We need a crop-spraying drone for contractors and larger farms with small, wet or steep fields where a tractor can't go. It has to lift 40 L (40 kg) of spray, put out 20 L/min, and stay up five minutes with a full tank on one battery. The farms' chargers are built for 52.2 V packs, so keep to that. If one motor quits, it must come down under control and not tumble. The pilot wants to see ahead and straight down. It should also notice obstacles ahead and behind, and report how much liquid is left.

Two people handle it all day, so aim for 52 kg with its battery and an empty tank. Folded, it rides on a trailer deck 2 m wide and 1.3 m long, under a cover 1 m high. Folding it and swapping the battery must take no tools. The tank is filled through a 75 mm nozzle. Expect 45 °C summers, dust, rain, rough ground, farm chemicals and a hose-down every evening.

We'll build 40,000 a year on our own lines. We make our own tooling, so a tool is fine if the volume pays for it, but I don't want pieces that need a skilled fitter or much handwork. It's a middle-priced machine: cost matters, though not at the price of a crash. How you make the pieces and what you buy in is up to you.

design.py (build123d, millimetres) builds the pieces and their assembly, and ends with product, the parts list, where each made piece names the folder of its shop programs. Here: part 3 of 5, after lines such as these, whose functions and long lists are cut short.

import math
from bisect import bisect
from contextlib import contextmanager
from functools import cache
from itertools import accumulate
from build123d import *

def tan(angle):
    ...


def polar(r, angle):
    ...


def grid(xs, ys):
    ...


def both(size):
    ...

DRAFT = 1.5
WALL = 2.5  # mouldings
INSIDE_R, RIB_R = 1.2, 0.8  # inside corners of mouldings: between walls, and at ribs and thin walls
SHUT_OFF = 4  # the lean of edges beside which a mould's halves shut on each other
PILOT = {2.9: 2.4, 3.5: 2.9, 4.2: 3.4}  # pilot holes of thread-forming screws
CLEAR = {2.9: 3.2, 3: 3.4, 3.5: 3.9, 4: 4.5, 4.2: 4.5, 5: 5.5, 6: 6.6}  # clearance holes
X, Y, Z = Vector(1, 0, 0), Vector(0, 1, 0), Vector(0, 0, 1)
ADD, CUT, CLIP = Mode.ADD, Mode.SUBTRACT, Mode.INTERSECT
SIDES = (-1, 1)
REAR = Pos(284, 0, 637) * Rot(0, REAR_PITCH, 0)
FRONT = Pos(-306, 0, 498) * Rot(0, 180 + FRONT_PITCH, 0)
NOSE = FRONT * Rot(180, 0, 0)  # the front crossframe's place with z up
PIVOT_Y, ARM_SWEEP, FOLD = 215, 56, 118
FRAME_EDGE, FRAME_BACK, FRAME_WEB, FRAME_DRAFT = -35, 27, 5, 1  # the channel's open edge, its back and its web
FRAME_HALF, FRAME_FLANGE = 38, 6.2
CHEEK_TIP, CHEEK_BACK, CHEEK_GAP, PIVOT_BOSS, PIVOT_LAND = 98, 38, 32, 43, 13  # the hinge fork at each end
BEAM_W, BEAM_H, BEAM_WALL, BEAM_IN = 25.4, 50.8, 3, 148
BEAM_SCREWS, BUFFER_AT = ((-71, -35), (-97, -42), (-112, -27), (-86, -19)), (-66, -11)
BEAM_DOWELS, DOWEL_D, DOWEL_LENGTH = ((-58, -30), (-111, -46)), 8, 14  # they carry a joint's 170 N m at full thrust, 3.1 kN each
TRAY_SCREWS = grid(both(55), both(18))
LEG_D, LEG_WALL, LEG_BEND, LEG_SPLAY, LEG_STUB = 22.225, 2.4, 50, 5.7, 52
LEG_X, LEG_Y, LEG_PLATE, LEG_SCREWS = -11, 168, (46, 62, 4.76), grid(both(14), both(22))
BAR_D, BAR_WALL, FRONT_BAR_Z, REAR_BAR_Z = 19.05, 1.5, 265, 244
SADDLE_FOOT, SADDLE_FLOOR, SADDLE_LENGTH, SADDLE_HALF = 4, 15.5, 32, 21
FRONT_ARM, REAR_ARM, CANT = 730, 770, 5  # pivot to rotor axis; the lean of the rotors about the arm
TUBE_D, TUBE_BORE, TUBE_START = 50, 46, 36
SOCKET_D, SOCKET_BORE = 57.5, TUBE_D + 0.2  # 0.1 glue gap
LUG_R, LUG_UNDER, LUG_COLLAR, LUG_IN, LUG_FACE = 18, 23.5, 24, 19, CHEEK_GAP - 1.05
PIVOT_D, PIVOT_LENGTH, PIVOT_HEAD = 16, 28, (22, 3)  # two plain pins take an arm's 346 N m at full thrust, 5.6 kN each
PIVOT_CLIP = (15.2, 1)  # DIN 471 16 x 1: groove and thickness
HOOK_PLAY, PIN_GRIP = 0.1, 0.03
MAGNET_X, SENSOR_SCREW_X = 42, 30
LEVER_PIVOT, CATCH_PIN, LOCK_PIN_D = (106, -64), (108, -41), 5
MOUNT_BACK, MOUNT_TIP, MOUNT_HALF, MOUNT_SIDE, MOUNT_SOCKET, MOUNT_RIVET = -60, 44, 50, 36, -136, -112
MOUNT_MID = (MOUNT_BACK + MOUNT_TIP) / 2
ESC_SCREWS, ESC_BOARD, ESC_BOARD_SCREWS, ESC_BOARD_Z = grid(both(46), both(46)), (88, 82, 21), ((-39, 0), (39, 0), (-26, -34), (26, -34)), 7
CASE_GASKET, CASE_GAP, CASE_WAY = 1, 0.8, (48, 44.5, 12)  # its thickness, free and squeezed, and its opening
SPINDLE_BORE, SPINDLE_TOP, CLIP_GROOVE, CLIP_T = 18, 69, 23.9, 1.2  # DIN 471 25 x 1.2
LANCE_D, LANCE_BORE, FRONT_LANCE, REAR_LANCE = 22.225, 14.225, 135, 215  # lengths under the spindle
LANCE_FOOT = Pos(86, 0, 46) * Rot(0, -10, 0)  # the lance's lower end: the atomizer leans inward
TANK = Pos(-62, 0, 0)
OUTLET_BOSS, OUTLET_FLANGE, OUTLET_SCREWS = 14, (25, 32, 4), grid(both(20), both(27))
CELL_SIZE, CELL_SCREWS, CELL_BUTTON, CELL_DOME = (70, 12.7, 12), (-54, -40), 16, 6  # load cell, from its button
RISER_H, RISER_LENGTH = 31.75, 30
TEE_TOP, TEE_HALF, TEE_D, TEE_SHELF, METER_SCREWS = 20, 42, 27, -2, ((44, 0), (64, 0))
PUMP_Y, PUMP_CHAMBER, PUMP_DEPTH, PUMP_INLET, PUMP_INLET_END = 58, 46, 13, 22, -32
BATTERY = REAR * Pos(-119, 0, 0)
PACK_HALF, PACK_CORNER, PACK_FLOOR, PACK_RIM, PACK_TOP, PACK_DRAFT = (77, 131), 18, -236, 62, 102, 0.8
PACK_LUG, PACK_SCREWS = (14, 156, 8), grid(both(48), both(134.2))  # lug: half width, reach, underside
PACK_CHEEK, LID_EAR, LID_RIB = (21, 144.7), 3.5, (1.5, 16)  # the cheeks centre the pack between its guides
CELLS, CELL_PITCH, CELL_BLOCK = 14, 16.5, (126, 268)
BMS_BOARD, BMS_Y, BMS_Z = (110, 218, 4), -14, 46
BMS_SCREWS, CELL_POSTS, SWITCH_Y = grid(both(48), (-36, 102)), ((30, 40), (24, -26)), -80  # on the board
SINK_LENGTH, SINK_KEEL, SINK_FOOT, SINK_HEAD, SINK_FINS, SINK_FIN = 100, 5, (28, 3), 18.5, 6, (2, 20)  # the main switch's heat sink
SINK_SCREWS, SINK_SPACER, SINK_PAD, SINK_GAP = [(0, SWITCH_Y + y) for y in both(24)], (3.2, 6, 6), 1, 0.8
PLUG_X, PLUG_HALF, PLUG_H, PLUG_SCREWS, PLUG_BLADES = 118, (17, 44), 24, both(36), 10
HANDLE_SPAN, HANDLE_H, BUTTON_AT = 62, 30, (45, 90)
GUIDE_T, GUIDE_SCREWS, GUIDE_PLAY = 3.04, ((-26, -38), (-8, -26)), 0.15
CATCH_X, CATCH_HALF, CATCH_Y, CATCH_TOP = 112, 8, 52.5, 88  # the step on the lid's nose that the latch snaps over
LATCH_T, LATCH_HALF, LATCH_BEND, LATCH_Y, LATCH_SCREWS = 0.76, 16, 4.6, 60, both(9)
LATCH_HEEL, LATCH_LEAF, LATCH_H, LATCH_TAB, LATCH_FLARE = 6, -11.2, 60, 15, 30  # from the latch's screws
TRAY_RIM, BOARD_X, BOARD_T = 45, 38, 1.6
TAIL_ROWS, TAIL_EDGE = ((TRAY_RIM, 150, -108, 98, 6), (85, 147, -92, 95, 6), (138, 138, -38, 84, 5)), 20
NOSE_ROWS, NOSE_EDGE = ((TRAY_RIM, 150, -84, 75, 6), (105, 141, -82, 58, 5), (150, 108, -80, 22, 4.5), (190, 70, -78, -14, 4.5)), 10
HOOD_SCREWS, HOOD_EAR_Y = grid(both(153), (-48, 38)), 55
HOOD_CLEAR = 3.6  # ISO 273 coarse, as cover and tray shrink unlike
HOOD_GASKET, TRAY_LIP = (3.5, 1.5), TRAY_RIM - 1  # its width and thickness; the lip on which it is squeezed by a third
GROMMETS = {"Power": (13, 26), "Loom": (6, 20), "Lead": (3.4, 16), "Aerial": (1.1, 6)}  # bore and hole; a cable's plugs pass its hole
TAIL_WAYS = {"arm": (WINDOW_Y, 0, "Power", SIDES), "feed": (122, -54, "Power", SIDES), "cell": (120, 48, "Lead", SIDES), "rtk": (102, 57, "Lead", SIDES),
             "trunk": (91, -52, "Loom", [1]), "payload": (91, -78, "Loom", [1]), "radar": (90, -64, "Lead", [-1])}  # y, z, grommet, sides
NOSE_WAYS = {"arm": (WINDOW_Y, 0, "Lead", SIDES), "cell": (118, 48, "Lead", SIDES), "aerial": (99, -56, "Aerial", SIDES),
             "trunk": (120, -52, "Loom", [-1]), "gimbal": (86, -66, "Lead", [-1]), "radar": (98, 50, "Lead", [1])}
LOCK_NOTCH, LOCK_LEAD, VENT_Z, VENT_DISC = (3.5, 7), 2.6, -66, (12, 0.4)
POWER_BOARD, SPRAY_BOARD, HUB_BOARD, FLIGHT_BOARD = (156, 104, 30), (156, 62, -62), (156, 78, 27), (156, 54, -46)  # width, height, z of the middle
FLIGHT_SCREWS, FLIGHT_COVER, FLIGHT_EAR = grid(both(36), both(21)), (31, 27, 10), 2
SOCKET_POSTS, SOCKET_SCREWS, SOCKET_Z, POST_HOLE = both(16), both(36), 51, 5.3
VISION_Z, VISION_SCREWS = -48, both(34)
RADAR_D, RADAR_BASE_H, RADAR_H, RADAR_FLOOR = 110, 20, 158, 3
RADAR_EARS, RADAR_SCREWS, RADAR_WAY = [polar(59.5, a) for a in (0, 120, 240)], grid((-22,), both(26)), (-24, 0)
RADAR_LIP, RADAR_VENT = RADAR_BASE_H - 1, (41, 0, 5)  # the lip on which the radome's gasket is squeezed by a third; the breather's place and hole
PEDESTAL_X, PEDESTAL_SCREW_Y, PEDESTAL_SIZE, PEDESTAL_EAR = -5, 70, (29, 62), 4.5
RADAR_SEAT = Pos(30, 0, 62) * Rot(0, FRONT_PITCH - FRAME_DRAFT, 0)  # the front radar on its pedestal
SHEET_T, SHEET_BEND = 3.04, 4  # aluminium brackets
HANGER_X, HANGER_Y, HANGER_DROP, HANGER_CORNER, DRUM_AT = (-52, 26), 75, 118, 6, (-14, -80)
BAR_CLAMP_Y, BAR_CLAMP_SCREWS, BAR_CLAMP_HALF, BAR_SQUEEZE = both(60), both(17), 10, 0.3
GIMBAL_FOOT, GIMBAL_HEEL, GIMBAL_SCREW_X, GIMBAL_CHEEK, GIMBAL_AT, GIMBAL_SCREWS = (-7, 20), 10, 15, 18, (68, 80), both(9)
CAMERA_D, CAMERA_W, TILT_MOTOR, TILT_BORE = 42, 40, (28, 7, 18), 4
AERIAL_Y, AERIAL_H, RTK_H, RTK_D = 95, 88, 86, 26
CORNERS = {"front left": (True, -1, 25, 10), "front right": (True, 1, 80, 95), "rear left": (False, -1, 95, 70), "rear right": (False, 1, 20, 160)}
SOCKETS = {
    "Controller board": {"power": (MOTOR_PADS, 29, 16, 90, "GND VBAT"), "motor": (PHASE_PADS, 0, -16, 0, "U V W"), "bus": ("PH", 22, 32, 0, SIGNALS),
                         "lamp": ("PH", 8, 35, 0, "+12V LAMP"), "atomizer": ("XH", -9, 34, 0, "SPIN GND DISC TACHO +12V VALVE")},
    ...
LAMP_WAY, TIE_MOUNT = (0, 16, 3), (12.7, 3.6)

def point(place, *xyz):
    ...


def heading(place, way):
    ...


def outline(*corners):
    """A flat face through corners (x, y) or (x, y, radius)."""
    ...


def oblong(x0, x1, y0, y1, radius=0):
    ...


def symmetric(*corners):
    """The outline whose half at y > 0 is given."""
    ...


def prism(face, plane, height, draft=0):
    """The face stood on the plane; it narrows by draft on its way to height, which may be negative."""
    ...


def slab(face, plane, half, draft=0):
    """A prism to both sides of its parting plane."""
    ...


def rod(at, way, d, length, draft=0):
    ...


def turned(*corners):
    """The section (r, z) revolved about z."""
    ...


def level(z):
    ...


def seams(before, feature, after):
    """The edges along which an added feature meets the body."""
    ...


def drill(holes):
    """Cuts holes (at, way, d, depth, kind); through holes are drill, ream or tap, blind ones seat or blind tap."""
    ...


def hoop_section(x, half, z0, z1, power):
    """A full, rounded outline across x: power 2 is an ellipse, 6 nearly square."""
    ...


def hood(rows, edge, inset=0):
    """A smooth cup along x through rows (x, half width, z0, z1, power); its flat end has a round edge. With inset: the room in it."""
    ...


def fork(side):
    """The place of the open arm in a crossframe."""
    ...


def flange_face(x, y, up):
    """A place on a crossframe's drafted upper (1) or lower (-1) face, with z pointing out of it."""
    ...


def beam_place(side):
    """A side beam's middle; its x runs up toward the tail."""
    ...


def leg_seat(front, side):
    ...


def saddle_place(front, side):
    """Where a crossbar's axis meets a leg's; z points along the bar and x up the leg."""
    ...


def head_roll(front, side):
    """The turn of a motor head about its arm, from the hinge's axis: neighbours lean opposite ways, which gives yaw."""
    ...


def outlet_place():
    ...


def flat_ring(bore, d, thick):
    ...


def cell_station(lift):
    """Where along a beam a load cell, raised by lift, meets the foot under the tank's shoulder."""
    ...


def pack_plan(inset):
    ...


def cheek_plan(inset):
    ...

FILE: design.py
@cache
def battery_tub_body(inset=0):
    w, reach, under = PACK_LUG
    flank = [(x - inset, y - inset, r) for x, y, r in ((*PACK_CHEEK, 4.5 - inset / 2), (w, PACK_CHEEK[1], 2 * GUIDE_PLAY), (w, reach, 5 - inset / 2))]
    with BuildPart() as lugs:  # they hang in the guides
        add(prism(symmetric(*flank, *((-x, y, r) for x, y, r in flank[::-1])), level(PACK_RIM), under + inset - PACK_RIM, DRAFT))
        fillet(lugs.edges().group_by(Axis.Z)[0], INSIDE_R)
    with BuildPart() as body:
        add(prism(pack_plan(inset), level(PACK_RIM), PACK_FLOOR + inset - PACK_RIM, PACK_DRAFT))
        box = fillet(body.edges().group_by(Axis.Z)[0], 6 - inset)
        add(lugs.part)
        fillet([e for e in seams(box, lugs.part, body.part) if e.center().Z < PACK_RIM - 1], INSIDE_R)
    return body.part


def pack_nose():
    """The reach and half width of the nose that holds the plug."""
    return PLUG_X + PLUG_HALF[0] + 4, PLUG_HALF[1] + 4


def catch_plan(inset):
    return oblong(CATCH_X - CATCH_HALF + inset, CATCH_X + CATCH_HALF - inset, PLUG_HALF[1] - 4, CATCH_Y - inset, 3 - inset)


def make_battery_tub():
    (nose, side), w = pack_nose(), PACK_HALF[0]
    with BuildPart() as tub:
        add(battery_tub_body())
        for plan in (symmetric((nose, side, 8), (w + 4, side), (w - 1, side + 5)), catch_plan(0)):  # the floor of the lid's nose
            add(prism(plan, level(PACK_RIM), -WALL, 2))
        wall_at = lambda depth: (w - depth * tan(PACK_DRAFT), PACK_RIM - depth)
        add(slab(outline((w - 1, PACK_RIM - 1), (w + 3, PACK_RIM - WALL), (*wall_at(WALL), INSIDE_R), wall_at(2 * WALL)), Plane.XZ, side))  # its rounded root
        add(prism(oblong(PLUG_X - 10, PLUG_X + 10, *both(3 * PLUG_BLADES + 1), 2), level(PACK_RIM), -WALL, -10), mode=CUT)  # the socket's blades pass here
        for x, y in PACK_SCREWS:
            add(prism(oblong(x - 3.1, x + 3.1, y - math.copysign(8, y), y + math.copysign(3.1, y), 3), level(PACK_RIM), -10, 1))
        add([battery_tub_body(WALL), *(rod((x, y, PACK_RIM), -Z, PILOT[2.9], 10) for x, y in PACK_SCREWS)], mode=CUT)
    return tub.part


@cache
def battery_lid_body(inset=0):
    (w, h), i = PACK_HALF, inset
    nose, side = (size - i for size in pack_nose())
    with BuildPart() as body:
        add(prism(symmetric((nose, side, 8 - i), (w - i, side, 4 + i), (w - i, h - i, PACK_CORNER - i), (i - w, h - i, PACK_CORNER - i)), level(PACK_RIM), PACK_TOP - PACK_RIM - i, DRAFT))
        fillet(body.edges().group_by(Axis.Z)[-1], 6 - i)
        box, cheeks = body.part, prism(cheek_plan(i), level(PACK_RIM), 10 - i, DRAFT)
        add(cheeks)
        fillet([e for e in seams(box, cheeks, body.part) if e.center().Z > PACK_RIM + 1], INSIDE_R)
        add(prism(oblong(*both(PACK_LUG[0] - i), *both(PACK_LUG[1] - i), 5 - i), level(PACK_RIM), 10 - i, DRAFT))
        add(prism(catch_plan(i), level(PACK_RIM), CATCH_TOP - PACK_RIM - i, DRAFT))
    return body.part


def make_battery_lid():
    seat, flank = PACK_RIM + PLUG_H, LID_RIB[0] / 2 - 0.05
    rib_root = symmetric((-1, 2), (0, 2), (0, flank, RIB_R), (2, flank))
    with BuildPart() as lid:
        add(battery_lid_body())
        for x, y in PACK_SCREWS:
            add(prism(oblong(x - 3.1, x + 3.1, y - math.copysign(8, y), y + math.copysign(3.1, y), 3), level(PACK_RIM), LID_EAR, 1))
        add(battery_lid_body(WALL), mode=CUT)
        for foot, off in grid(both(HANDLE_SPAN), both(7)):  # ribs lead the handle's pull to the walls
            add(prism(oblong(*both(PACK_HALF[0] - 2.6), *both(LID_RIB[0] / 2)), Plane((0, foot + off, PACK_TOP - 2)), -LID_RIB[1], 0.6))
            add(slab(rib_root, Plane((0, foot + off, PACK_TOP - WALL), -Z, X), PACK_HALF[0] - 8))
        add([rod((PLUG_X, y, seat), Z, 7.4, PACK_TOP - seat - 1, -1) for y in PLUG_SCREWS])
        add([*(rod((PLUG_X, y, seat), Z, PILOT[3.5], 11) for y in PLUG_SCREWS), *(rod((x, y, PACK_RIM), Z, CLEAR[2.9], LID_EAR) for x, y in PACK_SCREWS),
             *(rod((0, y, PACK_TOP), -Z, CLEAR[4.2], WALL) for y in both(HANDLE_SPAN)), rod((*BUTTON_AT, PACK_TOP), -Z, 16.2, WALL)], mode=CUT)
        add(prism(oblong(*both(SINK_LENGTH / 2 + 0.3), *both(SINK_HEAD + 0.3)), Plane((0, BMS_Y + SWITCH_Y, PACK_TOP)), -WALL), mode=CUT)
    return lid.part


def sink_corners():
    """The heat sink's section (y, z), from the top of the battery board: keel, foot, web, the ledge under the lid, and fins outside it."""
    (foot, thick), (fin, high), under, top = SINK_FOOT, SINK_FIN, SINK_SPACER[2], PACK_TOP - BMS_Z - BOARD_T
    half = [(SINK_KEEL, SINK_GAP), (SINK_KEEL, under), (foot, under), (foot, under + thick), (3, under + thick), (3, top - WALL - thick),
            (SINK_HEAD + 3, top - WALL - thick), (SINK_HEAD + 3, top - WALL - 0.1), (SINK_HEAD, top - WALL - 0.1)]
    edges = [SINK_HEAD - k * (2 * SINK_HEAD - fin) / (SINK_FINS - 1) for k in range(SINK_FINS)]
    fins = [corner for y in edges for corner in ((y, top), (y, top + high), (y - fin, top + high), (y - fin, top))]
    return half + fins[1:-1] + [(-y, z) for y, z in half[::-1]]


def sink_holes():
    return [((x, y - SWITCH_Y, SINK_SPACER[2]), Z, CLEAR[3], SINK_FOOT[1], "drill") for x, y in SINK_SCREWS]


def make_battery_sink():
    """It leads the main switch's 25 W out into the rotors' wash."""
    with BuildPart() as sink:
        add(slab(outline(*sink_corners()), Plane.YZ, SINK_LENGTH / 2))
        drill(sink_holes())
    return sink.part


def make_sink_pad():
    with BuildPart() as pad:
        add(prism(oblong(*both(SINK_LENGTH / 2), *both(SINK_KEEL + 1)), Plane.XY, SINK_PAD))
    return pad.part


def handle_cores():
    """In each foot: the screw's hole between two that lighten it."""
    return [rod((x, y, 0), Z, PILOT[4.2] + 0.1, 14, 0.6) for x, y in grid((-7, 0, 7), both(HANDLE_SPAN))]


def make_battery_handle():
    s, h = HANDLE_SPAN, HANDLE_H
    with BuildPart() as handle:
        half = [(s - 4, -1), (s - 4, 14.5, 2), (s - 1.4, 17, 2), (s - 9, h - 4, 6)], [(s - 7, h, 10), (s + 4, 16, 4), (s + 4, -1)]
        flip = lambda corners: [(-c[0], *c[1:]) for c in corners[::-1]]
        add(slab(outline(*half[1], *half[0], *flip(half[0]), *flip(half[1])), Plane.YZ, 12, 1))
        split(bisect_by=Plane.XY)
        add(handle_cores(), mode=CUT)
    return handle.part


def cell_block_threads():
    return [(d, (x, BMS_Y + y, BMS_Z)) for d, spots in ((3, BMS_SCREWS + SINK_SCREWS), (5, CELL_POSTS)) for x, y in spots]


def make_cell_block():
    """Fourteen pouch cells in series between cooling plates, under their tab carrier."""
    (w, h), half, floor = CELL_BLOCK, CELLS * CELL_PITCH / 2, PACK_FLOOR + WALL
    with BuildPart() as block:
        add(prism(oblong(*both(w / 2 - 4), -half, half), level(floor), h))
        with Locations((0, 0, floor + h / 2)), GridLocations(0, CELL_PITCH, 1, CELLS):
            Box(w, CELL_PITCH - 4, h - 16)
        add(prism(oblong(*both(w / 2 - 5), *both(half + 7), 4), level(floor + h), -3))
        add([rod((x, BMS_Y + y, floor + h), Z, 7, BMS_Z - floor - h) for x, y in BMS_SCREWS + SINK_SCREWS])
        add([rod((x, BMS_Y + y, floor + h), Z, 14, BMS_Z - floor - h) for x, y in CELL_POSTS])  # plus and minus
        add([rod(at, -Z, d, 10) for d, at in cell_block_threads()], mode=CUT)
    return block.part


def make_battery_plug():
    with BuildPart() as plug:
        add(prism(oblong(*both(PLUG_HALF[0]), *both(PLUG_HALF[1]), 5), Plane.XY, PLUG_H))
        with GridLocations(0, 6, 1, PLUG_BLADES):
            Box(16.4, 2.06, 30, mode=CUT)
        for y in PLUG_SCREWS:
            add([rod((0, y, 0), Z, 7.5, PLUG_H - 7), rod((0, y, 0), Z, CLEAR[3.5], PLUG_H)], mode=CUT)
    return plug.part


def make_battery_socket():
    """Blades up into the battery's plug; two posts through the tray to the power board. In the rear crossframe's coordinates."""
    x = point(REAR.inverse() * BATTERY, PLUG_X, 0, 0).X
    with BuildPart() as socket:
        add(prism(symmetric((x - PLUG_HALF[0], PLUG_HALF[1], 5), (FRAME_BACK, PLUG_HALF[1])), level(FRAME_HALF + 2), PACK_RIM - WALL - FRAME_HALF - 2.5))
        with Locations((x, 0, PACK_RIM + 4)), GridLocations(0, 6, 1, PLUG_BLADES):
            Box(16, 2, 18)
        add([rod((FRAME_BACK, y, SOCKET_Z), X, 12, BOARD_X - FRAME_BACK) for y in SOCKET_POSTS])
        add(rod((FRAME_BACK, 0, SOCKET_Z), X, 8, BOARD_X - FRAME_BACK))  # two sprung pins for the battery's bus
        add([*(rod((BOARD_X, y, SOCKET_Z), -X, 5, 12) for y in SOCKET_POSTS), *(rod((FRAME_BACK, y, SOCKET_Z), -X, 4, 10) for y in SOCKET_SCREWS)], mode=CUT)
    return socket.part


def guide_corners():
    """The notch follows the lug's draft over nearly its whole height."""
    w, _, under = PACK_LUG
    flank = [(w + 4, PACK_RIM, 2), *((w + GUIDE_PLAY - (PACK_RIM - z) * tan(DRAFT), z, r) for z, r in ((PACK_RIM - 8, 2), (under, 0.3)))]
    return [(-34, -48, 5), (18, -36, 5), (18, -8, 3), (30, 0, 3), (30, PACK_RIM, 3), *flank, *((-x, z, r) for x, z, r in flank[::-1]), (-34, PACK_RIM, 3)]


def make_battery_guide():
    """A plate on the beam's inner face; the battery's lug slides down into its notch."""
    with BuildPart() as guide:
        with BuildSketch():
            add(outline(*guide_corners()))
            with Locations(*GUIDE_SCREWS):
                Circle(CLEAR[4.2] / 2, mode=CUT)
        extrude(amount=GUIDE_T)
    return guide.part


def latch_place():
    return REAR * flange_face(point(REAR.inverse() * BATTERY, CATCH_X, 0, 0).X, LATCH_Y, 1)


def latch_window():
    """Its ends along the leaf's width, and its lower and upper edge."""
    x, _, z = point(latch_place().inverse() * BATTERY, CATCH_X, 0, CATCH_TOP)
    return x - CATCH_HALF - 1, x + CATCH_HALF + 1, z - (CATCH_TOP - PACK_RIM) - 5, z + 0.4


def make_battery_latch():
    """A spring leaf on the rear crossframe: the pack pushes its tab aside going down, and a thumb does to lift it out."""
    t, r, (out, up) = LATCH_T, LATCH_BEND, polar(1, 90 - LATCH_FLARE)
    tip = LATCH_LEAF + LATCH_TAB * out, LATCH_H + LATCH_TAB * up
    with BuildPart() as latch:
        add(slab(outline((LATCH_HEEL, 0), (LATCH_LEAF, 0, r + t), (LATCH_LEAF, LATCH_H, r + t), tip, (tip[0] + t * up, tip[1] - t * out),
                         (LATCH_LEAF + t, LATCH_H - t * tan(LATCH_FLARE / 2), r), (LATCH_LEAF + t, t, r), (LATCH_HEEL, t)), Plane.YZ, LATCH_HALF))
        add([prism(oblong(*latch_window(), 0.8), Plane.XZ, 20), *(rod((x, 0, 0), Z, CLEAR[4], t) for x in LATCH_SCREWS)], mode=CUT)
    return latch.part


# ---------------------------------------------------------------- nose, tail and boards

def board_screws(board):
    return FLIGHT_SCREWS if board == FLIGHT_BOARD else grid(both(board[0] / 2 - 5), both(board[1] / 2 - 5))


def board_place(board):
    """A board upright in its tray, its parts facing out."""
    return Plane((BOARD_X, 0, board[2]), Y, X).location


def pad_row(pads, x, y, turn, nets):
    count = len(nets.split())
    steps = [(k - (count - 1) / 2) * pads[2] for k in range(count)]
    return [(x, y + step) if turn else (x + step, y) for step in steps]


def wire_holes(board):
    return [(*spot, row[0][0]) for row in SOCKETS[board].values() if not isinstance(row[0], str) for spot in pad_row(*row)]


def bare_board(w, h, corner, screws, holes=()):
    with BuildPart() as board:
        with BuildSketch():
            RectangleRounded(w, h, corner)
            for x, y, d in (*((*spot, CLEAR[2.9]) for spot in screws), *holes):
                with Locations((x, y)):
                    Circle(d / 2, mode=CUT)
        extrude(amount=BOARD_T)
    return board.part


def make_power_board():
    return bare_board(*POWER_BOARD[:2], 4, board_screws(POWER_BOARD), [(y, SOCKET_Z - POWER_BOARD[2], POST_HOLE) for y in SOCKET_POSTS])


def make_spray_board():
    return bare_board(*SPRAY_BOARD[:2], 4, board_screws(SPRAY_BOARD))


def make_hub_board():
    return bare_board(*HUB_BOARD[:2], 4, board_screws(HUB_BOARD))


def make_flight_board():
    return bare_board(*FLIGHT_BOARD[:2], 4, board_screws(FLIGHT_BOARD))


def make_controller_board():
    return bare_board(*ESC_BOARD, ESC_BOARD_SCREWS, wire_holes("Controller board"))


def make_battery_board():
    return bare_board(*BMS_BOARD, BMS_SCREWS + SINK_SCREWS, [(*spot, POST_HOLE) for spot in CELL_POSTS] + wire_holes("Battery board"))


@cache
def tray_body(rows, inset=0):
    _, half, z0, z1, power = rows[0]
    section = lambda at, less: hoop_section(at, half - less, z0 + less, z1 - less, power)
    body = Solid.make_loft([section(FRAME_BACK + inset, inset + 1.2), section(TRAY_LIP + bool(inset), inset)], ruled=True)
    return body.fillet(INSIDE_R + WALL - inset, body.edges().group_by(Axis.X)[0])


def hood_screws(rows):
    """Round a cover's rim: y, z, and the way that the screw's ear points."""
    z0, z1 = rows[0][2:4]
    return [(y, z, 0 if y > 0 else 180) for y, z in HOOD_SCREWS] + [(y, z, way) for y in both(HOOD_EAR_Y) for z, way in ((z0 - 3, -90), (z1 + 3, 90))]


def hood_ears(rows, x, height):
    ear = oblong(-9.5, 3.1, -3.1, 3.1, 3)
    return [prism(ear.moved(Pos(y, z) * Rot(0, 0, way)), Plane.YZ.offset(x), height, 1) for y, z, way in hood_screws(rows)]


def tray_notches():
    """For the lock sensors' leads."""
    return [prism(oblong(side * 140, side * 160, *both(LOCK_NOTCH[0])), Plane.YZ.offset(TRAY_LIP), -LOCK_NOTCH[1], 3) for side in SIDES]


def tray(rows, boards, ways, holes=()):
    """The back of the nose or tail; it is screwed to a crossframe's web and carries the boards."""
    posts = [(y, z + board[2]) for board in boards for y, z in board_screws(board)]
    holes = [*holes, (0, VENT_Z, 4), *((side * y, z, GROMMETS[kind][1]) for y, z, kind, sides in ways.values() for side in sides), *((y, z, CLEAR[4]) for y, z in TRAY_SCREWS)]
    with BuildPart() as part:
        add(tray_body(rows))
        add(hood_ears(rows, TRAY_LIP, -9))
        add(tray_body(rows, WALL), mode=CUT)
        add([rod((TRAY_LIP, y, z), X, 5.4, TRAY_RIM - TRAY_LIP, 3) for y, z, _ in hood_screws(rows)])  # the cover stops on these
        post = turned((0, 1), (5, 1), (5, WALL), (3.35, WALL, RIB_R), (3.2, BOARD_X - FRAME_BACK), (0, BOARD_X - FRAME_BACK))
        add([post.moved(Plane((FRAME_BACK, y, z), z_dir=X).location) for y, z in posts])
        add([*(rod((BOARD_X, y, z), -X, PILOT[2.9] + 0.1, 9, 0.6) for y, z in posts), *(rod((TRAY_RIM, y, z), -X, PILOT[2.9] + 0.1, 10, 0.6) for y, z, _ in hood_screws(rows)),
             *(rod((FRAME_BACK, y, z), X, d, WALL) for y, z, d in holes)], mode=CUT)
        add(tray_notches(), mode=CUT)
    return part.part

def make_tail_tray():
    return tray(TAIL_ROWS, (POWER_BOARD, SPRAY_BOARD), TAIL_WAYS, [(0, SOCKET_Z, 8.6), *((y, SOCKET_Z, 12.6) for y in SOCKET_POSTS), *((y, SOCKET_Z, CLEAR[4]) for y in SOCKET_SCREWS)])


def make_nose_tray():
    return tray(NOSE_ROWS, (HUB_BOARD, FLIGHT_BOARD), NOSE_WAYS)


def gasket_edges(rows):
    """The outer and inner edge of a cover's gasket, laid flat."""
    _, half, z0, z1, power = rows[0]
    return [Plane.YZ.to_local_coords(hoop_section(0, half - less, z0 + less, z1 - less, power)) for less in (0, HOOD_GASKET[0])]


def hood_gasket(rows):
    outer, inner = gasket_edges(rows)
    with BuildPart() as gasket:
        add(prism(Face(outer), Plane.XY, HOOD_GASKET[1]))
        add(prism(Face(inner), Plane.XY, HOOD_GASKET[1]), mode=CUT)
    return gasket.part


def make_tail_gasket():
    return hood_gasket(TAIL_ROWS)


def make_nose_gasket():
    return hood_gasket(NOSE_ROWS)


def cover(rows, edge, holes=()):
    with BuildPart() as part:
        add(hood(rows, edge))
        add(hood_ears(rows, TRAY_RIM, WALL))
        add(hood(rows, edge, WALL), mode=CUT)
        add([*(rod((TRAY_RIM, y, z), X, HOOD_CLEAR, WALL) for y, z, _ in hood_screws(rows)), *(rod((rows[-1][0], y, z), -X, d, WALL + 1) for y, z, d in holes)], mode=CUT)
    return part.part


def make_tail_cover():
    return cover(TAIL_ROWS, TAIL_EDGE)


def make_nose_cover():
    return cover(NOSE_ROWS, NOSE_EDGE, [(0, VISION_Z, 20), *((y, VISION_Z, CLEAR[4]) for y in VISION_SCREWS)])


@cache
def flight_cover_casting():
    w, h, high = FLIGHT_COVER
    with BuildPart() as lid:
        add(prism(oblong(-w, w, -h, h, 5), Plane.XY, high, 2))
        add([prism(oblong(*both(FLIGHT_SCREWS[-1][0] + 3.5), y - 3.5, y + 3.5, 3), Plane.XY, FLIGHT_EAR, 3) for y in both(FLIGHT_SCREWS[-1][1])])
        add([prism(oblong(x - 1.3, x + 1.3, 3 - h, h - 3, 1), level(high - 1), 10, 3) for x in range(-24, 25, 6)])
        add(prism(oblong(2 - w, w - 2, 2 - h, h - 2, 3), Plane.XY, high - 2.5, 3.5), mode=CUT)
    return lid.part


def flight_cover_holes():
    return [((x, y, 0), Z, CLEAR[2.9], FLIGHT_EAR, "drill") for x, y in FLIGHT_SCREWS]


def make_flight_cover():
    with BuildPart() as lid:
        add(flight_cover_casting())
        drill(flight_cover_holes())
    return lid.part


# ---------------------------------------------------------------- radars, cameras and antennas

def radar_ears(z, height, draft):
    ear = prism(oblong(RADAR_D / 2 - 4, RADAR_EARS[0][0] + 4, -4, 4, 3.5), level(z), height, draft)
    return [ear.rotate(Axis.Z, k * 360 / len(RADAR_EARS)) for k in range(len(RADAR_EARS))]


@cache
def radar_base_casting():
    r = RADAR_D / 2
    with BuildPart() as base:
        add(turned((0, 0), (r - 1, 0, 7), (r, RADAR_LIP), (0, RADAR_LIP)))
        add(radar_ears(RADAR_LIP, -5, 3))
        add([rod((x, y, RADAR_LIP), Z, 7, RADAR_BASE_H - RADAR_LIP, 5) for x, y in RADAR_EARS])  # the radome stops on these
        add(turned((0, RADAR_FLOOR), (r - 3.3, RADAR_FLOOR, 4), (r - 2.4, RADAR_LIP), (0, RADAR_LIP)), mode=CUT)
    return base.part


def radar_base_holes():
    return [*(((x, y, RADAR_BASE_H), -Z, 3, 6, "tap") for x, y in RADAR_EARS), *(((x, y, RADAR_FLOOR), -Z, CLEAR[4], RADAR_FLOOR, "drill") for x, y in RADAR_SCREWS),
            *(((x, y, RADAR_FLOOR), -Z, d, RADAR_FLOOR, "drill") for x, y, d in ((*RADAR_WAY, 14), RADAR_VENT))]


def make_radar_base():
    with BuildPart() as base:
        add(radar_base_casting())
        drill(radar_base_holes())
    return base.part


def make_radar_gasket():
    width, thickness = HOOD_GASKET
    return flat_ring(RADAR_D - 2 * width, RADAR_D, thickness)


def radome_body(inset=0):
    r = RADAR_D / 2 - inset
    return turned((0, RADAR_BASE_H), (r, RADAR_BASE_H), (r - 2.5, RADAR_H - inset, 14 - inset), (0, RADAR_H - inset))


def make_radome():
    with BuildPart() as radome:
        add(radome_body())
        add(radar_ears(RADAR_BASE_H, WALL, 2))
        add([radome_body(2.2), *(rod((x, y, RADAR_BASE_H), Z, CLEAR[3], WALL) for x, y in RADAR_EARS)], mode=CUT)
    return radome.part


def make_radar_module():
    with BuildPart() as module:
        add(turned((0, 0), (42, 0), (42, 22), (15, 22), (15, 34), (0, 34)))
        add(prism(oblong(-7, 7, -44, 44, 3), level(32), 108))  # the phased array
        add([rod((x, y, 0), Z, 4, 10) for x, y in RADAR_SCREWS], mode=CUT)
    return module.part


def pedestal_body(inset=0):
    w, h = (half - inset for half in PEDESTAL_SIZE)
    body = prism(oblong(-w, w, -h, h, 22 - inset), Plane.XY, 80, 3).split(Plane(RADAR_SEAT).offset(-inset), Keep.BOTTOM)
    return body.fillet(4.5 - inset, body.faces().sort_by(Axis.Z)[-1].edges())


def pedestal_arch():
    """The cable's way out."""
    return prism(outline((8, 0), (9, 16, 4), (19, 16, 4), (20, 0)), Plane.XZ, -80)


def make_radar_pedestal():
    body, ears = pedestal_body(), prism(oblong(-7.5, 7.5, *both(PEDESTAL_SCREW_Y + 6), 5), Plane.XY, PEDESTAL_EAR, 2)
    with BuildPart() as pedestal:
        add([body, ears])
        fillet([e for e in seams(body, ears, pedestal.part) if e.center().Z > 1], INSIDE_R)
        add(pedestal_body(3), mode=CUT)
        add([rod((0, y, 0), Z, CLEAR[4], PEDESTAL_EAR) for y in both(PEDESTAL_SCREW_Y)], mode=CUT)
        add([rod(point(RADAR_SEAT, x, y, 0) + Z * 2, -Z, d, 7) for x, y, d in ((*RADAR_WAY, 15), *((*spot, 5) for spot in RADAR_SCREWS))], mode=CUT)
        add(pedestal_arch(), mode=CUT)
    return pedestal.part


def bent_angle(along, down):
    """The section of a bracket bent square; its inner corner is the origin, its legs run to +x and -y."""
    t = SHEET_T
    return outline((along, 0), (along, t), (-t, t, SHEET_BEND + t), (-t, -down), (0, -down), (0, 0, SHEET_BEND))


def hanger_holes():
    """For the clamps in the upper leg (x, y), for the radar in the lower one (x, z, diameter)."""
    x, z = DRUM_AT
    return grid(BAR_CLAMP_SCREWS, BAR_CLAMP_Y), [(x + a, z - b, d) for a, b, d in ((*RADAR_WAY, 14), (*RADAR_VENT[:2], 16), *((*spot, CLEAR[4]) for spot in RADAR_SCREWS))]


def make_radar_hanger():
    """From the underside of the rear crossbar."""
    upper, lower = hanger_holes()
    with BuildPart() as hanger:
        add(prism(bent_angle(2 * HANGER_Y, HANGER_DROP - SHEET_T), Plane((HANGER_X[0], -HANGER_Y, -SHEET_T), Y, X), HANGER_X[1] - HANGER_X[0]))
        fillet([e for e in hanger.edges() if abs(e.length - SHEET_T) < 1e-3], HANGER_CORNER)
        add([rod((x, y, 0), -Z, CLEAR[4], SHEET_T) for x, y in upper] + [rod((x, -HANGER_Y, z), -Y, d, SHEET_T) for x, z, d in lower], mode=CUT)
    return hanger.part


def bar_clamp_sides():
    return prism(oblong(*both(2 * BAR_CLAMP_SCREWS[1]), *both(BAR_CLAMP_HALF)), Plane.XY, 30, SHUT_OFF)


def make_bar_clamp():
    """A strap over the crossbar; its feet stand off the hanger, so that the screws squeeze the bar."""
    r, toe = BAR_D / 2, BAR_CLAMP_SCREWS[1] + 6
    with BuildPart() as clamp:
        add(slab(outline((-toe - 1, BAR_SQUEEZE), (toe + 1, BAR_SQUEEZE), (toe + 1, 4.3), (r + 3.4, 4.3), (r + 2.8, BAR_D + 3, r + 2.8), (-r - 2.8, BAR_D + 3, r + 2.8), (-r - 3.4, 4.3), (-toe - 1, 4.3)), Plane.XZ, 12))
        add(prism(oblong(-toe, toe, *both(BAR_CLAMP_HALF), 3), Plane.XY, 30, 1), mode=CLIP)
        add(bar_clamp_sides(), mode=CLIP)
        add(slab(outline((-r - 0.2, 0), (r + 0.2, 0), (r - 0.15, BAR_D, r), (0.15 - r, BAR_D, r)), Plane.XZ, 12), mode=CUT)
        add([rod((x, 0, 0), Z, CLEAR[4], 5, -1) for x in BAR_CLAMP_SCREWS], mode=CUT)
    return clamp.part


def gimbal_cheek():
    """The hanging leg of the camera's bracket (x, z), from the foot's rear edge round to its front edge."""
    x, z = GIMBAL_AT
    return [(-24, 0), (-24, 30, 10), (25, z + 15, 15), (x + 15, z + 15, 14), (x + 15, z - 15, 14), (40, z - 15, 10), (24, 42, 10), (24, 0)]


def make_camera_bracket():
    """From the crossframe's underside; z points down."""
    x, z = GIMBAL_AT
    with BuildPart() as bracket:
        add(slab(bent_angle(GIMBAL_CHEEK + GIMBAL_HEEL, 120), Plane((0, GIMBAL_CHEEK, SHEET_T), -Y, X), 100))
        add(slab(outline(*gimbal_cheek()), Plane.XZ, 50), mode=CLIP)
        add([rod((sx, 0, 0), Z, CLEAR[4], SHEET_T) for sx in both(GIMBAL_SCREW_X)] + [rod((x + sx, GIMBAL_CHEEK, z), Y, CLEAR[3], SHEET_T) for sx in GIMBAL_SCREWS], mode=CUT)
        add(rod((x, GIMBAL_CHEEK, z), Y, TILT_BORE + 1, SHEET_T), mode=CUT)  # the camera's lead
    return bracket.part


def make_tilt_stator():
    d, base, top = TILT_MOTOR
    with BuildPart() as stator:
        add(turned((0, 0), (d / 2, 0), (d / 2, base), (11, base), (11, top - 5), (0, top - 5)))
        add([rod((0, 0, 0), Z, TILT_BORE, top), *(rod((x, 0, 0), Z, 3, 6.5) for x in GIMBAL_SCREWS)], mode=CUT)
    return stator.part


def make_tilt_rotor():
    d, base, top = TILT_MOTOR
    with BuildPart() as rotor:
        add(turned((0, top - 4.9), (11.04, top - 4.9), (11.04, base + 0.3), (d / 2, base + 0.3), (d / 2, top), (3, top), (3, top + 6), (0, top + 6)))  # M6 stud
        add(rod((0, 0, 0), Z, TILT_BORE, top + 6), mode=CUT)
    return rotor.part


def make_camera():
    with BuildPart() as camera:
        add(turned((0, 0), (CAMERA_D / 2, 0, 5), (CAMERA_D / 2, CAMERA_W, 5), (0, CAMERA_W)))
        add(rod((0, 0, CAMERA_W / 2), X, 22, CAMERA_D / 2 + 6))
        add([rod((CAMERA_D / 2 + 6, 0, CAMERA_W / 2), -X, 17, 2, 40), rod((0, 0, 0), Z, 6, 8)], mode=CUT)
    return camera.part


def make_vision_module():
    """One stereo pair looks ahead and one down."""
    with BuildPart() as module:
        add(slab(outline((0, -40), (28, -40, 8), (24, 18, 10), (0, 18)), Plane.XZ, 54))
        fillet([e for e in module.edges() if abs(e.center().Y) > 53 and e.center().X > 1], 5)
        for y in both(38):
            add([rod((28, y, -4), -X, 18, 5, 30), rod((11, y, -40), Z, 14, 3, 30)], mode=CUT)
        add([rod((0, y, 0), X, 4, 10) for y in VISION_SCREWS], mode=CUT)
    return module.part


def make_rtk_antenna():
    with BuildPart() as antenna:
        add(prism(oblong(-12, 12, *both(LEG_SCREWS[-1][1] + 7), 7), Plane.XY, LEG_PLATE[2]))
        add(turned((0, 1), (10, 1), (9, RTK_H - 46), (RTK_D / 2, RTK_H - 42), (RTK_D / 2 - 0.5, RTK_H, 5), (0, RTK_H)))
        add([rod((0, y, 0), Z, CLEAR[5], 6) for y in both(LEG_SCREWS[-1][1])], mode=CUT)
    return antenna.part


def make_link_antenna():
    with BuildPart() as antenna:
        add(turned((0, -6), (3, -6), (3, 0), (9, 0), (9, 24), (7, 28), (6, AERIAL_H, 4), (0, AERIAL_H)))
    return antenna.part


def make_lock_sensor():
    """One switch in its foot sees the open arm, one in its post the closed lever."""
    with BuildPart() as sensor:
        add(prism(oblong(-7, 7, -6, 6, 2), Plane.XY, 10))
        add(prism(oblong(0.5, 6.5, -4, 4, 1), Plane.XY, 5 - LEVER_PIVOT[1] - CHEEK_BACK))
        add(prism(oblong(SENSOR_SCREW_X - MAGNET_X - 5, 0, -5, 5, 4), Plane.XY, 3.2))
        add(rod((SENSOR_SCREW_X - MAGNET_X, 0, 0), Z, CLEAR[3], 4), mode=CUT)
    return sensor.part


# ---------------------------------------------------------------- standard parts

def hexagon(flats):
    return outline(*(polar(flats / math.sqrt(3), 60 * k) for k in range(6)))


def button_screw(d, length):
    """ISO 7380."""
    r, high = {3: 2.85, 4: 3.8, 5: 4.75, 6: 5.25}[d], 0.55 * d
    with BuildPart() as screw:
        add(turned((0, -length), (0.38 * d, -length), (d / 2, 0.12 * d - length), (d / 2, 0), (r, 0), (r, 0.15 * high), (0.78 * r, 0.68 * high), (0.48 * r, high), (0, high)))
        add(prism(hexagon({3: 2, 4: 2.5, 5: 3, 6: 4}[d]), level(high), -0.6 * high), mode=CUT)
    return screw.part


def tapping_screw(d, length):
    r, high = 0.95 * d, 0.83 * d
    with BuildPart() as screw:
        add(turned((0, -length), (0.1 * d, -length), (d / 2, 0.8 * d - length), (d / 2, 0), (r, 0), (r, 0.58 * high), (0.65 * r, high), (0, high)))
        with Locations((0, 0, high)):
            Box(d, 0.22 * d, high, mode=CUT)
            Box(0.22 * d, d, high, mode=CUT)
    return screw.part


def cap_screw(d, length):
    """ISO 4762."""
    r = {8: 6.5}[d]
    with BuildPart() as screw:
        add(turned((0, -length), (0.38 * d, -length), (d / 2, 0.12 * d - length), (d / 2, 0), (r, 0), (r, 0.9 * d), (r - 0.1 * d, d), (0, d)))
        add(prism(hexagon(0.75 * d), level(d), -0.6 * d), mode=CUT)
    return screw.part


def set_screw(d, length):
    """ISO 4026."""
    with BuildPart() as screw:
        add(turned((0, -length), (0.38 * d, -length), (d / 2, 0.12 * d - length), (d / 2, -0.12 * d), (0.38 * d, 0), (0, 0)))
        add(prism(hexagon(d / 2), Plane.XY, -0.6 * d), mode=CUT)
    return screw.part


def make_pivot_pin():
    """From the face of the lug that its circlip bears on."""
    (groove, clip), (head, high), r = PIVOT_CLIP, PIVOT_HEAD, PIVOT_D / 2 - 0.01  # g6
    under = PIVOT_BOSS - LUG_IN + 0.2
    tip = under - PIVOT_LENGTH
    return revolved((0, tip), (r - 0.8, tip), (r, tip + 0.8), (r, -clip - 0.1), (groove / 2, -clip - 0.1), (groove / 2, 0), (r, 0), (r, under),
                    (head / 2, under), (head / 2, under + high - 0.8), (head / 2 - 0.8, under + high), (0, under + high))


def nut(d, flats, thick):
    with BuildPart() as part:
        add(prism(hexagon(flats), Plane.XY, thick))
        Cylinder(d / 2, 2 * thick, mode=CUT)
    return part.part


def revolved(*corners):
    with BuildPart() as part:
        add(turned(*corners))
    return part.part


def pin(d, length):
    return revolved((0, 0), (0.4 * d, 0), (d / 2, 0.1 * d), (d / 2, length - 0.1 * d), (0.4 * d, length), (0, length))


def bearing_ring(sizes, outer):
    bore, d, width = sizes
    split_d = bore + 0.32 * (d - bore)
    if not outer:
        return flat_ring(bore, split_d, width)
    seal, lip = split_d / 2 + 0.03, d / 2 - 0.16 * (d - bore)
    return revolved((seal, 0.3), (lip, 0.3), (lip, 0), (d / 2, 0), (d / 2, width), (lip, width), (lip, width - 0.3), (seal, width - 0.3))


def circlip(groove, thick):
    """DIN 471."""
    r = groove / 2
    with BuildPart() as clip:
        with BuildSketch():
            with Locations((0, 0.4)):
                Circle(1.22 * r)
            with Locations([(x, -1.11 * r) for x in both(0.34 * r)]):
                Circle(0.2 * r)
                Circle(0.085 * r, mode=CUT)
            Circle(r, mode=CUT)
            Rectangle(0.35 * r, 2 * r, align=(Align.CENTER, Align.MAX), mode=CUT)
        extrude(amount=thick)
    return clip.part


def make_blind_rivet():
    grip = (SOCKET_D - TUBE_BORE) / 2 + 0.1
    return revolved((0, 0.5), (1.2, 0.5), (1.2, 1.7), (2.7, 1.4), (4.2, 0.6), (4.2, 0), (2, 0), (2, -grip), (2.9, -grip - 0.8), (2.9, -grip - 2), (2.1, -grip - 4), (0, -grip - 4))


def make_pivot_bush():
    r, end = PIVOT_D / 2, CHEEK_GAP - PIVOT_BOSS
    back = r + 1 + PIN_GRIP / 2
    return revolved((r + 0.01, 1), (r + 4, 1), (r + 4, 0), (back, 0), (back, end + 0.6), (r + 0.8, end), (r + 0.01, end))


def tablet(d, thick):
    return revolved((0, 0), (d / 2, 0), (d / 2, thick), (0, thick))


def make_fold_buffer():
    return revolved((0, -10), (3, -10), (3, 0), (10, 0), (10, 20), (0, 20))


def grommet(bore, hole, length, squeeze=0.1):
    r = hole / 2 + squeeze
    return revolved((bore / 2, -1.2), (r + 1.2, -1.2), (r + 1.2, 0), (r, 0), (r, length - 0.5), (hole / 2 - 0.3, length), (bore / 2, length))


def split_grommet(bore, hole):
    """It closes round a laid cable, and its lips grip a tray's wall; the slit is left off."""
    r = hole / 2 + (0.9 if hole > 10 else 0.5)
    return revolved((bore / 2, -2), (r + 1.5, -2), (r + 1.5, 0), (r, 0), (r, WALL), (r + 0.3, WALL), (hole / 2 - 0.5, WALL + 2), (bore / 2, WALL + 2))


def make_lock_grommet():
    """It slides into a notch in a tray's lip; from the middle of the wall, with z along the lead."""
    w, deep = LOCK_NOTCH
    with BuildPart() as part:
        add(slab(symmetric((0, w + 0.45), (-deep, w + 0.45 - deep * tan(3))), Plane.XY, 2))
        add([prism(oblong(-deep - 1.5, 0, *both(w + 1.5)), level(side * 1.6), side * 1.2) for side in SIDES])
        add(rod((-deep / 2, 0, -3), Z, LOCK_LEAD, 6), mode=CUT)
    return part.part


def make_tie_mount():
    side, high = TIE_MOUNT
    with BuildPart() as mount:
        add([prism(oblong(*both(side / 2), *both(side / 2), 1), Plane.XY, 1.2), prism(oblong(-3.2, 3.2, -2, 2), Plane.XY, high)])
        add(prism(oblong(-1.8, 1.8, -3, 3), level(1.2), 1.4), mode=CUT)
    return mount.part


def make_spindle_plug():
    return revolved((0, 0), (7.5, 0), (7.5, -8), (8.6, -8), (9.02, -7), (9.02, 0), (11, 0), (11, 1), (8, 2), (0, 2))


def make_tank_vent():
    return revolved((0, -6), (5.6, -6), (6.8, -3.6), (6.8, -3), (6.1, -3), (6.1, 0), (10, 0), (10, 6, 3), (0, 6))


def o_ring(bore):
    with BuildPart() as seal:
        Torus(bore / 2 + 1, 1)
    return seal.part


def make_power_button():
    return revolved((0, -18), (8, -18), (8, 0), (9.5, 0), (8.5, 2), (6, 2), (6, 2.6), (0, 2.6))


# ---------------------------------------------------------------- places, in the order of assembly

PLACES, BODIES, STEPS = {}, {"frame": []}, [[]]
JOINS, JOINTS, STOPS, DRIVES, SPRINGS, LIMBS = [], [], [], [], [], []


def put(piece, places, body="frame", way=Z, travel=40, fixed=None, along=False):
    """Places copies of a piece, which come in from way in their own coordinates. fixed: (copy, join). along: in the step before."""
    names, ways = [], {}
    for place in places if isinstance(places, list) else [places]:
        PLACES.setdefault(piece, []).append(place)
        names.append(f"{piece}-{len(PLACES[piece])}")
        ways.setdefault(tuple(round(v, 5) for v in heading(place, way)), []).append(names[-1])
        JOINS.extend([[names[-1], *fixed]] if fixed else [])
    BODIES.setdefault(body, []).extend(names)
    if along:
        STEPS[-1][-1]["put"] += names
    else:
        STEPS[-1] += [{"put": copies, "from": side, "travel": travel} for side, copies in ways.items()]
    return names if isinstance(places, list) else names[0]


@contextmanager
def built_aside(name, way, travel):
    STEPS.append([])
    yield
    steps = STEPS.pop()
    first = next(step for step in steps if "put" in step)
    del first["from"], first["travel"]
    STEPS[-1] += [{"group": name, "steps": steps}, {"put": ["@" + name], "from": way, "travel": travel}]


def facing(place, at, way):
    """A place within place whose z points along way."""
    return place * Plane(Vector(at), z_dir=way).location


def hinge(name, on, place, way=Z, **more):
    JOINTS.append({"name": name, "type": "hinge", "on": on, "moves": name, "at": place.position, "axis": heading(place, way), **more})


def arm_place(corner):
    front, side = CORNERS[corner][:2]
    return (FRONT if front else REAR) * fork(side)


def tube_place(corner):
    front, side = CORNERS[corner][:2]
    return arm_place(corner) * Rot(head_roll(front, side) + (0 if heading(arm_place(corner), Z).Z > 0 else 180), 0, 0)


def head_place(corner, up=1):
    return tube_place(corner) * Pos(FRONT_ARM if CORNERS[corner][0] else REAR_ARM, 0, 0) * Rot(90 - 90 * up, 0, 0)


def motor_place(corner, up):
    return head_place(corner, up) * Pos(0, 0, MOUNT_HALF)


def case_place(corner, up):
    return head_place(corner, up) * Plane((MOUNT_MID, MOUNT_SIDE + CASE_GAP, 0), X, Y).location


def controller_place(corner, up):
    return case_place(corner, up) * Pos(0, 0, ESC_BOARD_Z) * Rot(180, 0, 0)


def lance_drop(corner):
    return FRONT_LANCE if CORNERS[corner][0] else REAR_LANCE


def lance_end(corner):
    return head_place(corner) * Pos(0, 0, -MOUNT_HALF - SPINDLE_TOP - lance_drop(corner))


def atomizer_place(corner):
    return lance_end(corner) * LANCE_FOOT.inverse()


def sensor_place(corner):
    return arm_place(corner) * Plane((MAGNET_X, -CHEEK_BACK, 0), X, -Y).location


def tee_place():
    return TANK * outlet_place() * Pos(0, 0, -OUTLET_BOSS - TEE_TOP)


def pump_place(side):
    return tee_place() * Plane((0, side * PUMP_Y, 0), X, Y * side).location


def cell_place(side, lift):
    return beam_place(side) * Pos(cell_station(lift), 0, BEAM_H / 2 + lift)


def hanger_place():
    bar = saddle_place(False, 1).position
    return Pos(bar.X, 0, bar.Z - BAR_D / 2)


def radar_place(front):
    return NOSE * flange_face(PEDESTAL_X, 0, 1) * RADAR_SEAT if front else hanger_place() * Plane((DRUM_AT[0], -HANGER_Y, DRUM_AT[1]), X, Y).location


def gimbal_place():
    return FRONT * flange_face(*GIMBAL_FOOT, 1) * Plane((GIMBAL_AT[0], GIMBAL_CHEEK, GIMBAL_AT[1]), X, -Y).location


def rtk_place(side):
    return REAR * flange_face(LEG_X, side * LEG_Y, 1) * Pos(LEG_SCREWS[-1][0], 0)


@cache
def grommets():
    """The trays' grommets by (front, cable, side): kind, and place with z along the cable."""
    places = {}
    for front, end, ways in ((False, REAR, TAIL_WAYS), (True, NOSE, NOSE_WAYS)):
        places |= {(front, name, side): (kind, facing(end, (FRAME_BACK, side * y, z), X)) for name, (y, z, kind, sides) in ways.items() for side in sides}
        places |= {(front, "lock", side): ("Lock", end * Plane((TRAY_LIP, side * (TAIL_ROWS[0][1] - 1.5), 0), X, Y * side).location) for side in SIDES}
    return places


def lay_frame():
    put("Crossframe", REAR)
    put("Side beam", [beam_place(side) for side in SIDES], way=-X, travel=100)
    put("Crossframe", FRONT, way=heading(FRONT.inverse() * beam_place(1), -X), travel=100)
    for end, side in grid((FRONT, REAR), SIDES):
        on_beam = lambda x, z: facing(end, (x, side * (BEAM_IN + BEAM_W), z), Y * side)
        frame = "Crossframe-2" if end is FRONT else "Crossframe-1"
        put("Screw M6x10", [on_beam(*spot) for spot in BEAM_SCREWS])
        # With the frame screwed up in its jig, the dowel holes are reamed through beam and tongue together.
        for dowel in put("Beam dowel", [on_beam(*spot) * Pos(0, 0, 1 - DOWEL_LENGTH) for spot in BEAM_DOWELS], fixed=(frame, "press")):
            JOINS.append([dowel, f"Side beam-{SIDES.index(side) + 1}", "press"])
        put("Fold buffer", on_beam(*BUFFER_AT))
        put("Pivot bush", [facing(end, (0, side * PIVOT_Y, up * CHEEK_GAP), Z * -up) for up in SIDES], travel=14, fixed=(frame, "press"))


def lay_landing_gear():
    def hoop(name, side):
        with built_aside(name.lower(), Y * side, 40):
            tube = put(name, Location())
            put("Leg flange", [leg_seat(front, side) for front in (True, False)], way=-Z, fixed=(tube, "weld"))  # TIG fillet

    with built_aside("landing gear", -Z, 60):
        hoop("Left hoop", -1)
        for name, front in (("Front crossbar", True), ("Rear crossbar", False)):
            with built_aside(name.lower(), Y, 40):
                bar = put(name, saddle_place(front, -1) * Pos(0, 0, SADDLE_FLOOR))
                put("Tube insert", [saddle_place(front, side) * Pos(0, 0, SADDLE_FLOOR) for side in SIDES], way=-Z, fixed=(bar, "press"))
                put("Bar saddle", [saddle_place(front, side) for side in SIDES], way=-Z)
        hoop("Right hoop", 1)
        under_head = (LEG_D / 2 + polar(5.25, LEG_SPLAY)[1]) / polar(1, LEG_SPLAY)[0]
        put("Screw M6x40", [facing(saddle_place(front, side), (0, 0, -under_head), -Z) for front, side in grid((True, False), SIDES)], travel=50)
    put("Screw M5x10", [leg_seat(front, side) * Pos(*spot, LEG_PLATE[2]) for front, side in grid((True, False), SIDES) for spot in LEG_SCREWS], travel=14)


def lay_electronics():
    for end, name, boards in ((REAR, "Tail tray", {"Power board": POWER_BOARD, "Spray board": SPRAY_BOARD}), (NOSE, "Nose tray", {"Hub board": HUB_BOARD, "Flight board": FLIGHT_BOARD})):
        put(name, end, way=X)
        put("Screw M4x8", [facing(end, (FRAME_BACK + WALL, *spot), X) for spot in TRAY_SCREWS])
        if end is REAR:
            put("Battery socket", REAR, way=-X, travel=80, fixed=(name + "-1", "glue"))  # bedded in sealant
            put("Screw M4x8", [facing(REAR, (FRAME_BACK + WALL, y, SOCKET_Z), X) for y in SOCKET_SCREWS])
        for piece, board in boards.items():
            at = end * board_place(board) * Pos(0, 0, BOARD_T)
            put(piece, end * board_place(board))
            if board == FLIGHT_BOARD:
                put("Flight cover", at)
                at *= Pos(0, 0, FLIGHT_EAR)
            put("Tapping screw 2.9", [at * Pos(*spot) for spot in board_screws(board)])
    put("Screw M5x10", [facing(REAR, (BOARD_X + BOARD_T, y, SOCKET_Z), X) for y in SOCKET_POSTS])
    put("Battery latch", latch_place())
    put("Screw M4x8", [latch_place() * Pos(x, 0, LATCH_T) for x in LATCH_SCREWS], travel=12)
    for side in SIDES:
        put("Battery guide", BATTERY * Plane((0, side * (BEAM_IN - GUIDE_T / 2) + GUIDE_T / 2, 0), X, -Y).location, way=Z * side)
        put("Tapping screw 4.2", [facing(BATTERY, (x, side * (BEAM_IN - GUIDE_T), z), Y * -side) for x, z in GUIDE_SCREWS])
        put("Cell riser", cell_place(side, RISER_H) * Pos(sum(CELL_SCREWS) / 2, 0, -RISER_H / 2))
        for lift, screw in ((RISER_H, "Riser screw"), (0, "Cell screw")):
            put("Load cell", cell_place(side, lift))
            put(screw, [cell_place(side, lift) * Pos(x, 0, CELL_SIZE[2]) for x in CELL_SCREWS], travel=60)
        put("RTK antenna", rtk_place(side))
        put("Screw M5x10", [rtk_place(side) * Pos(0, y, LEG_PLATE[2]) for y in both(LEG_SCREWS[-1][1])])
        put("Link antenna", FRONT * flange_face(LEG_X, side * AERIAL_Y, 1))
    for place, carrier in tie_mounts().values():
        put("Tie mount", place, travel=10, fixed=(carrier, "glue"))
    for corner in CORNERS:
        put("Lock sensor", sensor_place(corner))
        put("Screw M3x8", sensor_place(corner) * Pos(SENSOR_SCREW_X - MAGNET_X, 0, 3.2))


def lay_radars_and_camera():
    foot = NOSE * flange_face(PEDESTAL_X, 0, 1)
    for front, name, place, way, under in ((True, "Radar pedestal", foot, heading(foot, Z), 3), (False, "Radar hanger", hanger_place(), -Z, SHEET_T)):
        at, end = radar_place(front), "front" if front else "rear"
        with built_aside(end + " radar mount", way, 60):
            put(name, place)
            with built_aside(end + " radar", heading(at, Z), 170):
                base = put("Radar base", at)
                put("Radar vent", facing(at, (*RADAR_VENT[:2], 0), -Z), travel=8, fixed=(base, "glue"))  # self-adhesive, as is the gasket
                put("Radar module", at * Pos(0, 0, RADAR_FLOOR), fixed=(base, "glue"))  # bedded in heat-conducting sealant, which closes the holes of its lead and screws
                put("Radar gasket", at * Pos(0, 0, RADAR_LIP), travel=140, fixed=(base, "glue"))
                put("Radome", at, travel=140)
                put("Screw M3x8", [at * Pos(*spot, RADAR_BASE_H + WALL) for spot in RADAR_EARS])
            put("Screw M4x12", [facing(at, (*spot, -under), -Z) for spot in RADAR_SCREWS], travel=20)
    put("Screw M4x10", [foot * Pos(0, y, PEDESTAL_EAR) for y in both(PEDESTAL_SCREW_Y)])
    put("Bar clamp", [hanger_place() * Pos(0, y, 0) for y in BAR_CLAMP_Y])
    put("Screw M4x12", [hanger_place() * Pos(*spot, 4.3) for spot in hanger_holes()[0]])
    put("Clamp nut", [facing(hanger_place(), (*spot, -SHEET_T), -Z) for spot in hanger_holes()[0]], travel=8)
    foot, at = FRONT * flange_face(*GIMBAL_FOOT, 1), gimbal_place()
    with built_aside("gimbal", -Z, 40):
        bracket = put("Camera bracket", foot)
        put("Camera grommet", at * Pos(0, 0, -SHEET_T), way=-Z, travel=8, fixed=(bracket, "press"))
        motor = [put("Tilt stator", at), put("Tilt rotor", at, "camera tilt", along=True)]
        put("Screw M3x8", [facing(at, (x, 0, -SHEET_T), -Z) for x in GIMBAL_SCREWS])
        put("Camera", at * Pos(0, 0, TILT_MOTOR[2]), "camera tilt")
    put("Screw M4x8", [foot * Pos(x, 0, SHEET_T) for x in both(GIMBAL_SCREW_X)])
    hinge("camera tilt", "frame", at, range=[-20, 90])
    DRIVES.append({"joint": "camera tilt", "by": motor, "rated": 0.03, "peak": 0.06, "speed": 90})
